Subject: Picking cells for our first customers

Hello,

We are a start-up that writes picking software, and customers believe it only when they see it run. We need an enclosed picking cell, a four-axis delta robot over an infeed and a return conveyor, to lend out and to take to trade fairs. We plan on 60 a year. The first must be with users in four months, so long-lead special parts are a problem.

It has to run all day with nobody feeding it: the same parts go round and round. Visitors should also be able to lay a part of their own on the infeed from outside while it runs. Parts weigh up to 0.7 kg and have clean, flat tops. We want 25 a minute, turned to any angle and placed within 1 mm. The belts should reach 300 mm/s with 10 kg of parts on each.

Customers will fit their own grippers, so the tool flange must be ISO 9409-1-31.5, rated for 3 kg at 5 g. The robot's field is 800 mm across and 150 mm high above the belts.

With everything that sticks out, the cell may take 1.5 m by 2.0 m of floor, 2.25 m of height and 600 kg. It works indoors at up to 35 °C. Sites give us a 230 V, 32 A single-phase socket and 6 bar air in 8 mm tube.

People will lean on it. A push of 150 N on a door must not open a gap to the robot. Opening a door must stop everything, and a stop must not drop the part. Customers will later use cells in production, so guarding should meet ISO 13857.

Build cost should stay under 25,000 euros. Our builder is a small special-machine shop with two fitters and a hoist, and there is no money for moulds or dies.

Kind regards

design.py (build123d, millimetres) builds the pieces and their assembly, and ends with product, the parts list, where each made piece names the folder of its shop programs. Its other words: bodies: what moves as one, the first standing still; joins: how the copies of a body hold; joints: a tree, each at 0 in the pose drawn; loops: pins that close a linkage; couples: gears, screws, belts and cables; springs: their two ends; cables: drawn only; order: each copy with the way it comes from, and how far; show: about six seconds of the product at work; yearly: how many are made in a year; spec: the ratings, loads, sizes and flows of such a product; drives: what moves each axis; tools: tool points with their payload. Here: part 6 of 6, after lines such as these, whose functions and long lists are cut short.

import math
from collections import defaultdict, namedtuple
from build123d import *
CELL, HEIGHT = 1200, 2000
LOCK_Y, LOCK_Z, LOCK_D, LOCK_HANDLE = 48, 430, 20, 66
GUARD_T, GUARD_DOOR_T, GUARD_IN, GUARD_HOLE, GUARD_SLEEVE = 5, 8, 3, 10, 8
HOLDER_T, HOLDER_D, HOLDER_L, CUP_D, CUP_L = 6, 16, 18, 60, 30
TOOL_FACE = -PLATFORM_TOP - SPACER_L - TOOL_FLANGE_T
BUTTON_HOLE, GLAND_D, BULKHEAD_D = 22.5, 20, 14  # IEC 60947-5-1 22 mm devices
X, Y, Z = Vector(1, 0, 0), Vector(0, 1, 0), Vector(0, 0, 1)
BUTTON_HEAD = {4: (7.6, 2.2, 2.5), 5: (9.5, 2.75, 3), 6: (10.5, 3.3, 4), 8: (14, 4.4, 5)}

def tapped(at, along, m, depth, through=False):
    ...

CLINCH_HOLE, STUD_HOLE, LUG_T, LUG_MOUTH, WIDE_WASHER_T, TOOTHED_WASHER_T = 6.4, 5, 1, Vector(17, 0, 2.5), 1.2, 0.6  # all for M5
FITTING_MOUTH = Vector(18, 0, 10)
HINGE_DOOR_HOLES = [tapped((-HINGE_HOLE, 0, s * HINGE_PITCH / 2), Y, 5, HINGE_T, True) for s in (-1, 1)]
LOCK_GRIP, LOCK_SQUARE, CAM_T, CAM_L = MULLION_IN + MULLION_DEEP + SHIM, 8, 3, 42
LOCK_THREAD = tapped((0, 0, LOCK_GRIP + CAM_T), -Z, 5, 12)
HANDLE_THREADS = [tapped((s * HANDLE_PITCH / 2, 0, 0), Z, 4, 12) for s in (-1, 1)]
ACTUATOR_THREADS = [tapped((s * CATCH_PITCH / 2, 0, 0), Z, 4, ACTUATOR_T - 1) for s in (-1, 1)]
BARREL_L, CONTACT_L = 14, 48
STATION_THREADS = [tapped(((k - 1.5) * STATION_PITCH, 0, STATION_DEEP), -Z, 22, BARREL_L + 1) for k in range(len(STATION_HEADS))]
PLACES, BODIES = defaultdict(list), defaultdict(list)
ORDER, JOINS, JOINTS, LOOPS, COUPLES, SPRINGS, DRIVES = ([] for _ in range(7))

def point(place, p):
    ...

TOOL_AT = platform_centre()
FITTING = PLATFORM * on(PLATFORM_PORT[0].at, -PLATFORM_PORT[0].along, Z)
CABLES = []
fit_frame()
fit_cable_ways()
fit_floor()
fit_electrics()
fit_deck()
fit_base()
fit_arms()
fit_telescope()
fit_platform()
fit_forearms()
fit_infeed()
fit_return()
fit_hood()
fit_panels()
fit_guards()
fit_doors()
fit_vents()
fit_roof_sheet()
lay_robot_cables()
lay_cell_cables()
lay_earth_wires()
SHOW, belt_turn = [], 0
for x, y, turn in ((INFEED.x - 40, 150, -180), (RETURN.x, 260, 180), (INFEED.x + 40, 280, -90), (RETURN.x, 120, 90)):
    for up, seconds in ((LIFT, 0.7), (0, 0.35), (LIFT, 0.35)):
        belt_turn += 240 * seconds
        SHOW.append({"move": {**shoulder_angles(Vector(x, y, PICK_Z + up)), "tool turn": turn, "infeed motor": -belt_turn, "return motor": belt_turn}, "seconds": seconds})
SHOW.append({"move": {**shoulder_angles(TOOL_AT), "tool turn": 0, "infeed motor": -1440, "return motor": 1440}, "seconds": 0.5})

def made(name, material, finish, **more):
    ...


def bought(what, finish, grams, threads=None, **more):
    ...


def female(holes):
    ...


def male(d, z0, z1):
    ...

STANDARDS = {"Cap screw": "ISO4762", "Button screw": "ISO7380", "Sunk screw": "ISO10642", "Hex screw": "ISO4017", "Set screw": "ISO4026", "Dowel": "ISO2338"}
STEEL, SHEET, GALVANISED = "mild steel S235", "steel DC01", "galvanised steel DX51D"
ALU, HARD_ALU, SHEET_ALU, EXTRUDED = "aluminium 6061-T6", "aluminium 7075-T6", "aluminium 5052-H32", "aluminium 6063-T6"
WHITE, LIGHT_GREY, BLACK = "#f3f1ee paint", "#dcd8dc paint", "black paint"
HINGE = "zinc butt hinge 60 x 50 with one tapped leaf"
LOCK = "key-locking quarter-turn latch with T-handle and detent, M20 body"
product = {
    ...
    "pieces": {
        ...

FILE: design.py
        "Control station": bought("slim control station for 40 mm profile, with switch blocks for four 22 mm heads, 24 V", "yellow plastic", 260, female(STATION_THREADS)),
        "Start button": bought("push button head 22 mm, green", "green plastic", 35, [male(22, 0, BARREL_L)]),
        "Mode key": bought("key selector head 22 mm, two positions, with a positive-opening contact for each", "chrome", 55, [male(22, 0, BARREL_L)]),
        "Brake release button": bought("push button head 22 mm, white", "white plastic", 35, [male(22, 0, BARREL_L)]),
        **made("Front panel", SHEET, LIGHT_GREY),
        "Filter fan": bought("cabinet filter fan 148.5, 24 V 7 W, 100 m3/h", "#cfc8c0 plastic", 520, material="ABS"),
        "Washer M5": {"bought": "ISO7089 M5"},
        **made("Rear panel", SHEET, LIGHT_GREY),
        "Outlet filter": bought("cabinet outlet filter 148.5", "#cfc8c0 plastic", 170, material="ABS"),
        "Stop button": bought("emergency stop button head 22 mm", "red plastic", 35, [male(22, 0, BARREL_L)]),
        "Stop contacts": bought("emergency stop switch block, two break contacts, 24 V", "black plastic", 50, female([tapped((0, 0, 0), Z, 22, BARREL_L + 1)])),
        "Reset button": bought("push button head 22 mm", "blue plastic", 35, [male(22, 0, BARREL_L)]),
        "Reset contacts": bought("push button switch block, one make contact, 24 V", "black plastic", 50, female([tapped((0, 0, 0), Z, 22, BARREL_L + 1)])),
        "Isolator knob": bought("lockable isolator knob 22 mm", "red plastic", 35, [male(22, 0, BARREL_L)]),
        "Isolator contacts": bought("two-pole main switch 230 V 32 A with earth terminal", "black plastic", 50, female([tapped((0, 0, 0), Z, 22, BARREL_L + 1)])),
        "Mains gland": bought("cable gland M20 x 1.5 with strain relief", "grey plastic", 12, [male(GLAND_D, 0, 12)]),
        "Thin nut M20": bought("lock nut M20 x 1.5", "nickel", 10, female([tapped((0, 0, 0), Z, 20, 6)])),
        "Air bulkhead": bought("push-in bulkhead union for 8 mm tube", "nickel", 25, [male(BULKHEAD_D, 0, 12)]),
        "Thin nut M14": bought("lock nut M14 x 1", "nickel", 4, female([tapped((0, 0, 0), Z, 14, 4)])),
        "Pendant socket": bought("panel socket M20, 19 poles, for the teach pendant, with a cap that bridges its stop alone", "nickel", 45, [male(GLAND_D, 0, 12)]),
        "Network socket": bought("panel socket M20, RJ45, with dust cap", "black plastic", 20, [male(GLAND_D, 0, 12)]),
        "Mains plug": bought("mains plug IEC 60309, 230 V 32 A, with earth", "blue plastic", 200, material="PA6"),
        **made("Guard clip", GALVANISED, "zinc steel"),
        **made("Front guard", "PC", "clear"),
        "Guard sleeve": bought("spacer sleeve 8 x 5.3 x 5", "stainless steel", 1),
        "Wide washer": bought("wide washer ISO 7093 M5", "stainless steel", 1.5),
        **made("Rear guard", "PC", "clear"),
        "Hook": bought("self-adhesive wire hook", "white paint", 8),
        "Pot magnet": bought("pot magnet 16, M5 stud, 20 N", "nickel", 24, [male(5, 0, -8)]),
        **made("Lock door", SHEET, LIGHT_GREY),
        "Lock housing": bought(LOCK, "chrome", 70, [male(LOCK_D, 0, LOCK_GRIP - 0.1)]),
        "Lock handle": bought(LOCK, "chrome", 90, female([LOCK_THREAD])),
        "Hinge frame leaf": bought(HINGE, "chrome", 55),
        "Hinge door leaf": bought(HINGE, "chrome", 45, female(HINGE_DOOR_HOLES)),
        "Lock cam": bought("latch cam 42, square 8", "zinc steel", 20),
        **made("Plain door", SHEET, LIGHT_GREY),
        "Door switch": bought("coded two-channel safety switch ISO 14119 type 4, 24 V, with 18 N latching magnet", "black plastic", 30),
        **made("Guard door", "PC", "clear"),
        "Switch actuator": bought("coded actuator for the door interlock, with magnet and two M4 inserts", "black plastic", 22, female(ACTUATOR_THREADS)),
        "Security screw M4x16": bought("button screw M4 x 16 with a pinned socket", "stainless steel", 2, [male(4, 0, -16)]),
        "Bow handle": bought("bow handle 8 x 128", "chrome", 70, female(HANDLE_THREADS)),
        **made("Station profile", EXTRUDED, "aluminium"),
        **made("Deck bearer", EXTRUDED, "aluminium"),
        **made("Door lip", SHEET, LIGHT_GREY),
        **made("Right infeed bearing block", ALU, "aluminium"),
        **made("Right return bearing block", ALU, "aluminium"),
        **made("Door rib", "PC", "clear"),
        **made("Roof sheet", "PC", "clear"),
        **made("Switch spacer", ALU, "aluminium"),
        **{name: {"bought": f"{STANDARDS[kind]} {size}"} for name in PLACES for kind, _, size in [name.rpartition(" ")] if kind in STANDARDS},
    },
    "bodies": BODIES,
    "joins": JOINS,
    "joints": JOINTS,
    "loops": LOOPS,
    "couples": COUPLES,
    "springs": SPRINGS,
    "drives": DRIVES,
    # The flange carries 3 kg at 5 g. The cup holds 180 N, and 75 to 86 N sideways: with a safety factor of 2 that is 3 kg at 1 g or 0.8 kg at 5 g.
    # The controller keeps to that ramp in work and in a safety stop alike, and to the speed that the ramp ends in 0.1 s: 1 m/s with 3 kg, 4.9 m/s with 0.8 kg.
    # For 3 kg at full speed a larger tool goes on the same flange.
    "tools": [{"on": "Cup holder-1", "at": TOOL_AT + Z * (TOOL_FACE - HOLDER_L - CUP_L), "payload_kg": 3}],
    # Rails
    #   230 V 25 A, all in 4 mm2: 32 A plug, isolator, C25 breaker, filter; from there to the power supply, and through two contactors in series to the four drives.
    #   24 V 20 A: power supply to the fused terminals. Always on: controller 2 A, the drives' logic 4 x 0.5 A, the ejector's two valves and the lights 0.7 A, fan 0.3 A,
    #   safety relay, coils and door switches 0.8 A. Through the relay's contacts: the belt drivers 2 x 4 A and the brakes 1.5 A.
    #   Earth: from the cord to the mains terminals; backplate, frame, panels, deck and cabinet doors have a wire and stud each; the motor cables have an earth core.
    #   Air 6 bar: regulator, bulkhead, 8 mm tube to the ejector; 6 mm vacuum tube along arm 1 to the platform, and through the spindle to the cup.
    # Loads
    #   Arm motors 1-3 (4.8 A, 14 A peak): arm drives 1-3, orange 4 x 1 cable with a brake pair. Wrist motor (1.6 A): wrist drive, orange cable.
    #   Encoders 1-4: their drive, whose battery keeps the turn count, green cable. The arms are zeroed on a pin in the drive bracket, the tool by its flange's dowel.
    #   The drives hang on the controller's EtherCAT line, and their DC links are joined to one braking resistor.
    #   Brakes 1-3 (24 V 0.5 A), the ejector's vacuum valve and its blow-off valve (24 V 0.1 A, a lead each), and light dimmer: the six outputs of the interface board,
    #   which the controller switches. To place a part it shuts the vacuum valve and opens the blow-off for 0.05 s.
    #   Belt motors (24 V 4 A): belt drivers, black cables. Belt encoder, trigger sensor, vacuum switch and camera: controller. Fan: 24 V terminals.
    #   Control station: stop button and mode key (automatic or teach), two channels each, by the yellow lead to the safety relay; by the black lead to the 24 V terminals,
    #   the start button for the controller, and the brake release button, live only in teach, for the interface board, which opens the three brakes while it is held.
    #   Pendant socket: the pendant's stop and its three-position enabling switch, two channels each, by the yellow lead to the safety relay; its data, like the
    #   network socket, by a grey lead to the controller. Rear stop button, reset button, ten door switches and the contactors' feedback: safety relay.
    # Safety
    #   The three stops act in both modes. In automatic the relay needs all doors shut and disregards the enabling switch. In teach it needs the enabling switch held
    #   in its middle instead of the doors, keeps the belts off, and tells the controller, which keeps to 250 mm/s and a fifth of peak torque. A turn of the key is a stop.
    #   A stop is of category 1: the instant contacts cut the belts and have the controller halt the arms on their path, on the tool's own ramp, within 0.1 s.
    #   At 0.2 s the timed contacts close the brakes, take the torque off and drop both contactors. The vacuum stays on, and the cup keeps its part.
    #   The conveyors' window in the front guard is open, and nearer the arms than ISO 13857 allows. Before any visitor comes near, a tunnel over both belts
    #   and the chute must close it. A light curtain in the window would be too close: a hand covers 160 mm in the halt, and the platform comes within some 120 mm.
    "cables": CABLES,
    "order": ORDER,
    "show": SHOW,
    "spec": {
        "grams": 530000,
        "size": [None, None, HEIGHT + GUARD_T + WIDE_WASHER_T + BUTTON_HEAD[5][1]], "volts": 230, "watts": 3000,
        "mates": [["Spindle-1", "PCD 31.5"], ["Cup holder-1", "G1/8"]],
        "flows": [{"of": "air", "bar": 0.8, "in": TOOL_AT + Z * (TOOL_FACE - HOLDER_L - 4), "out": point(FITTING, FITTING_MOUTH - X * 4), "bore": 2}],  # a vacuum, 0.8 bar below the air outside
        "loads": [{"on": "Cup holder-1", "newtons": 180, "way": [0, 0, -1]}, {"on": "Cup holder-1", "newtons": 150, "way": [1, 0, 0]}],  # 3 kg at 5 g: lifting, and sideways
    },
}
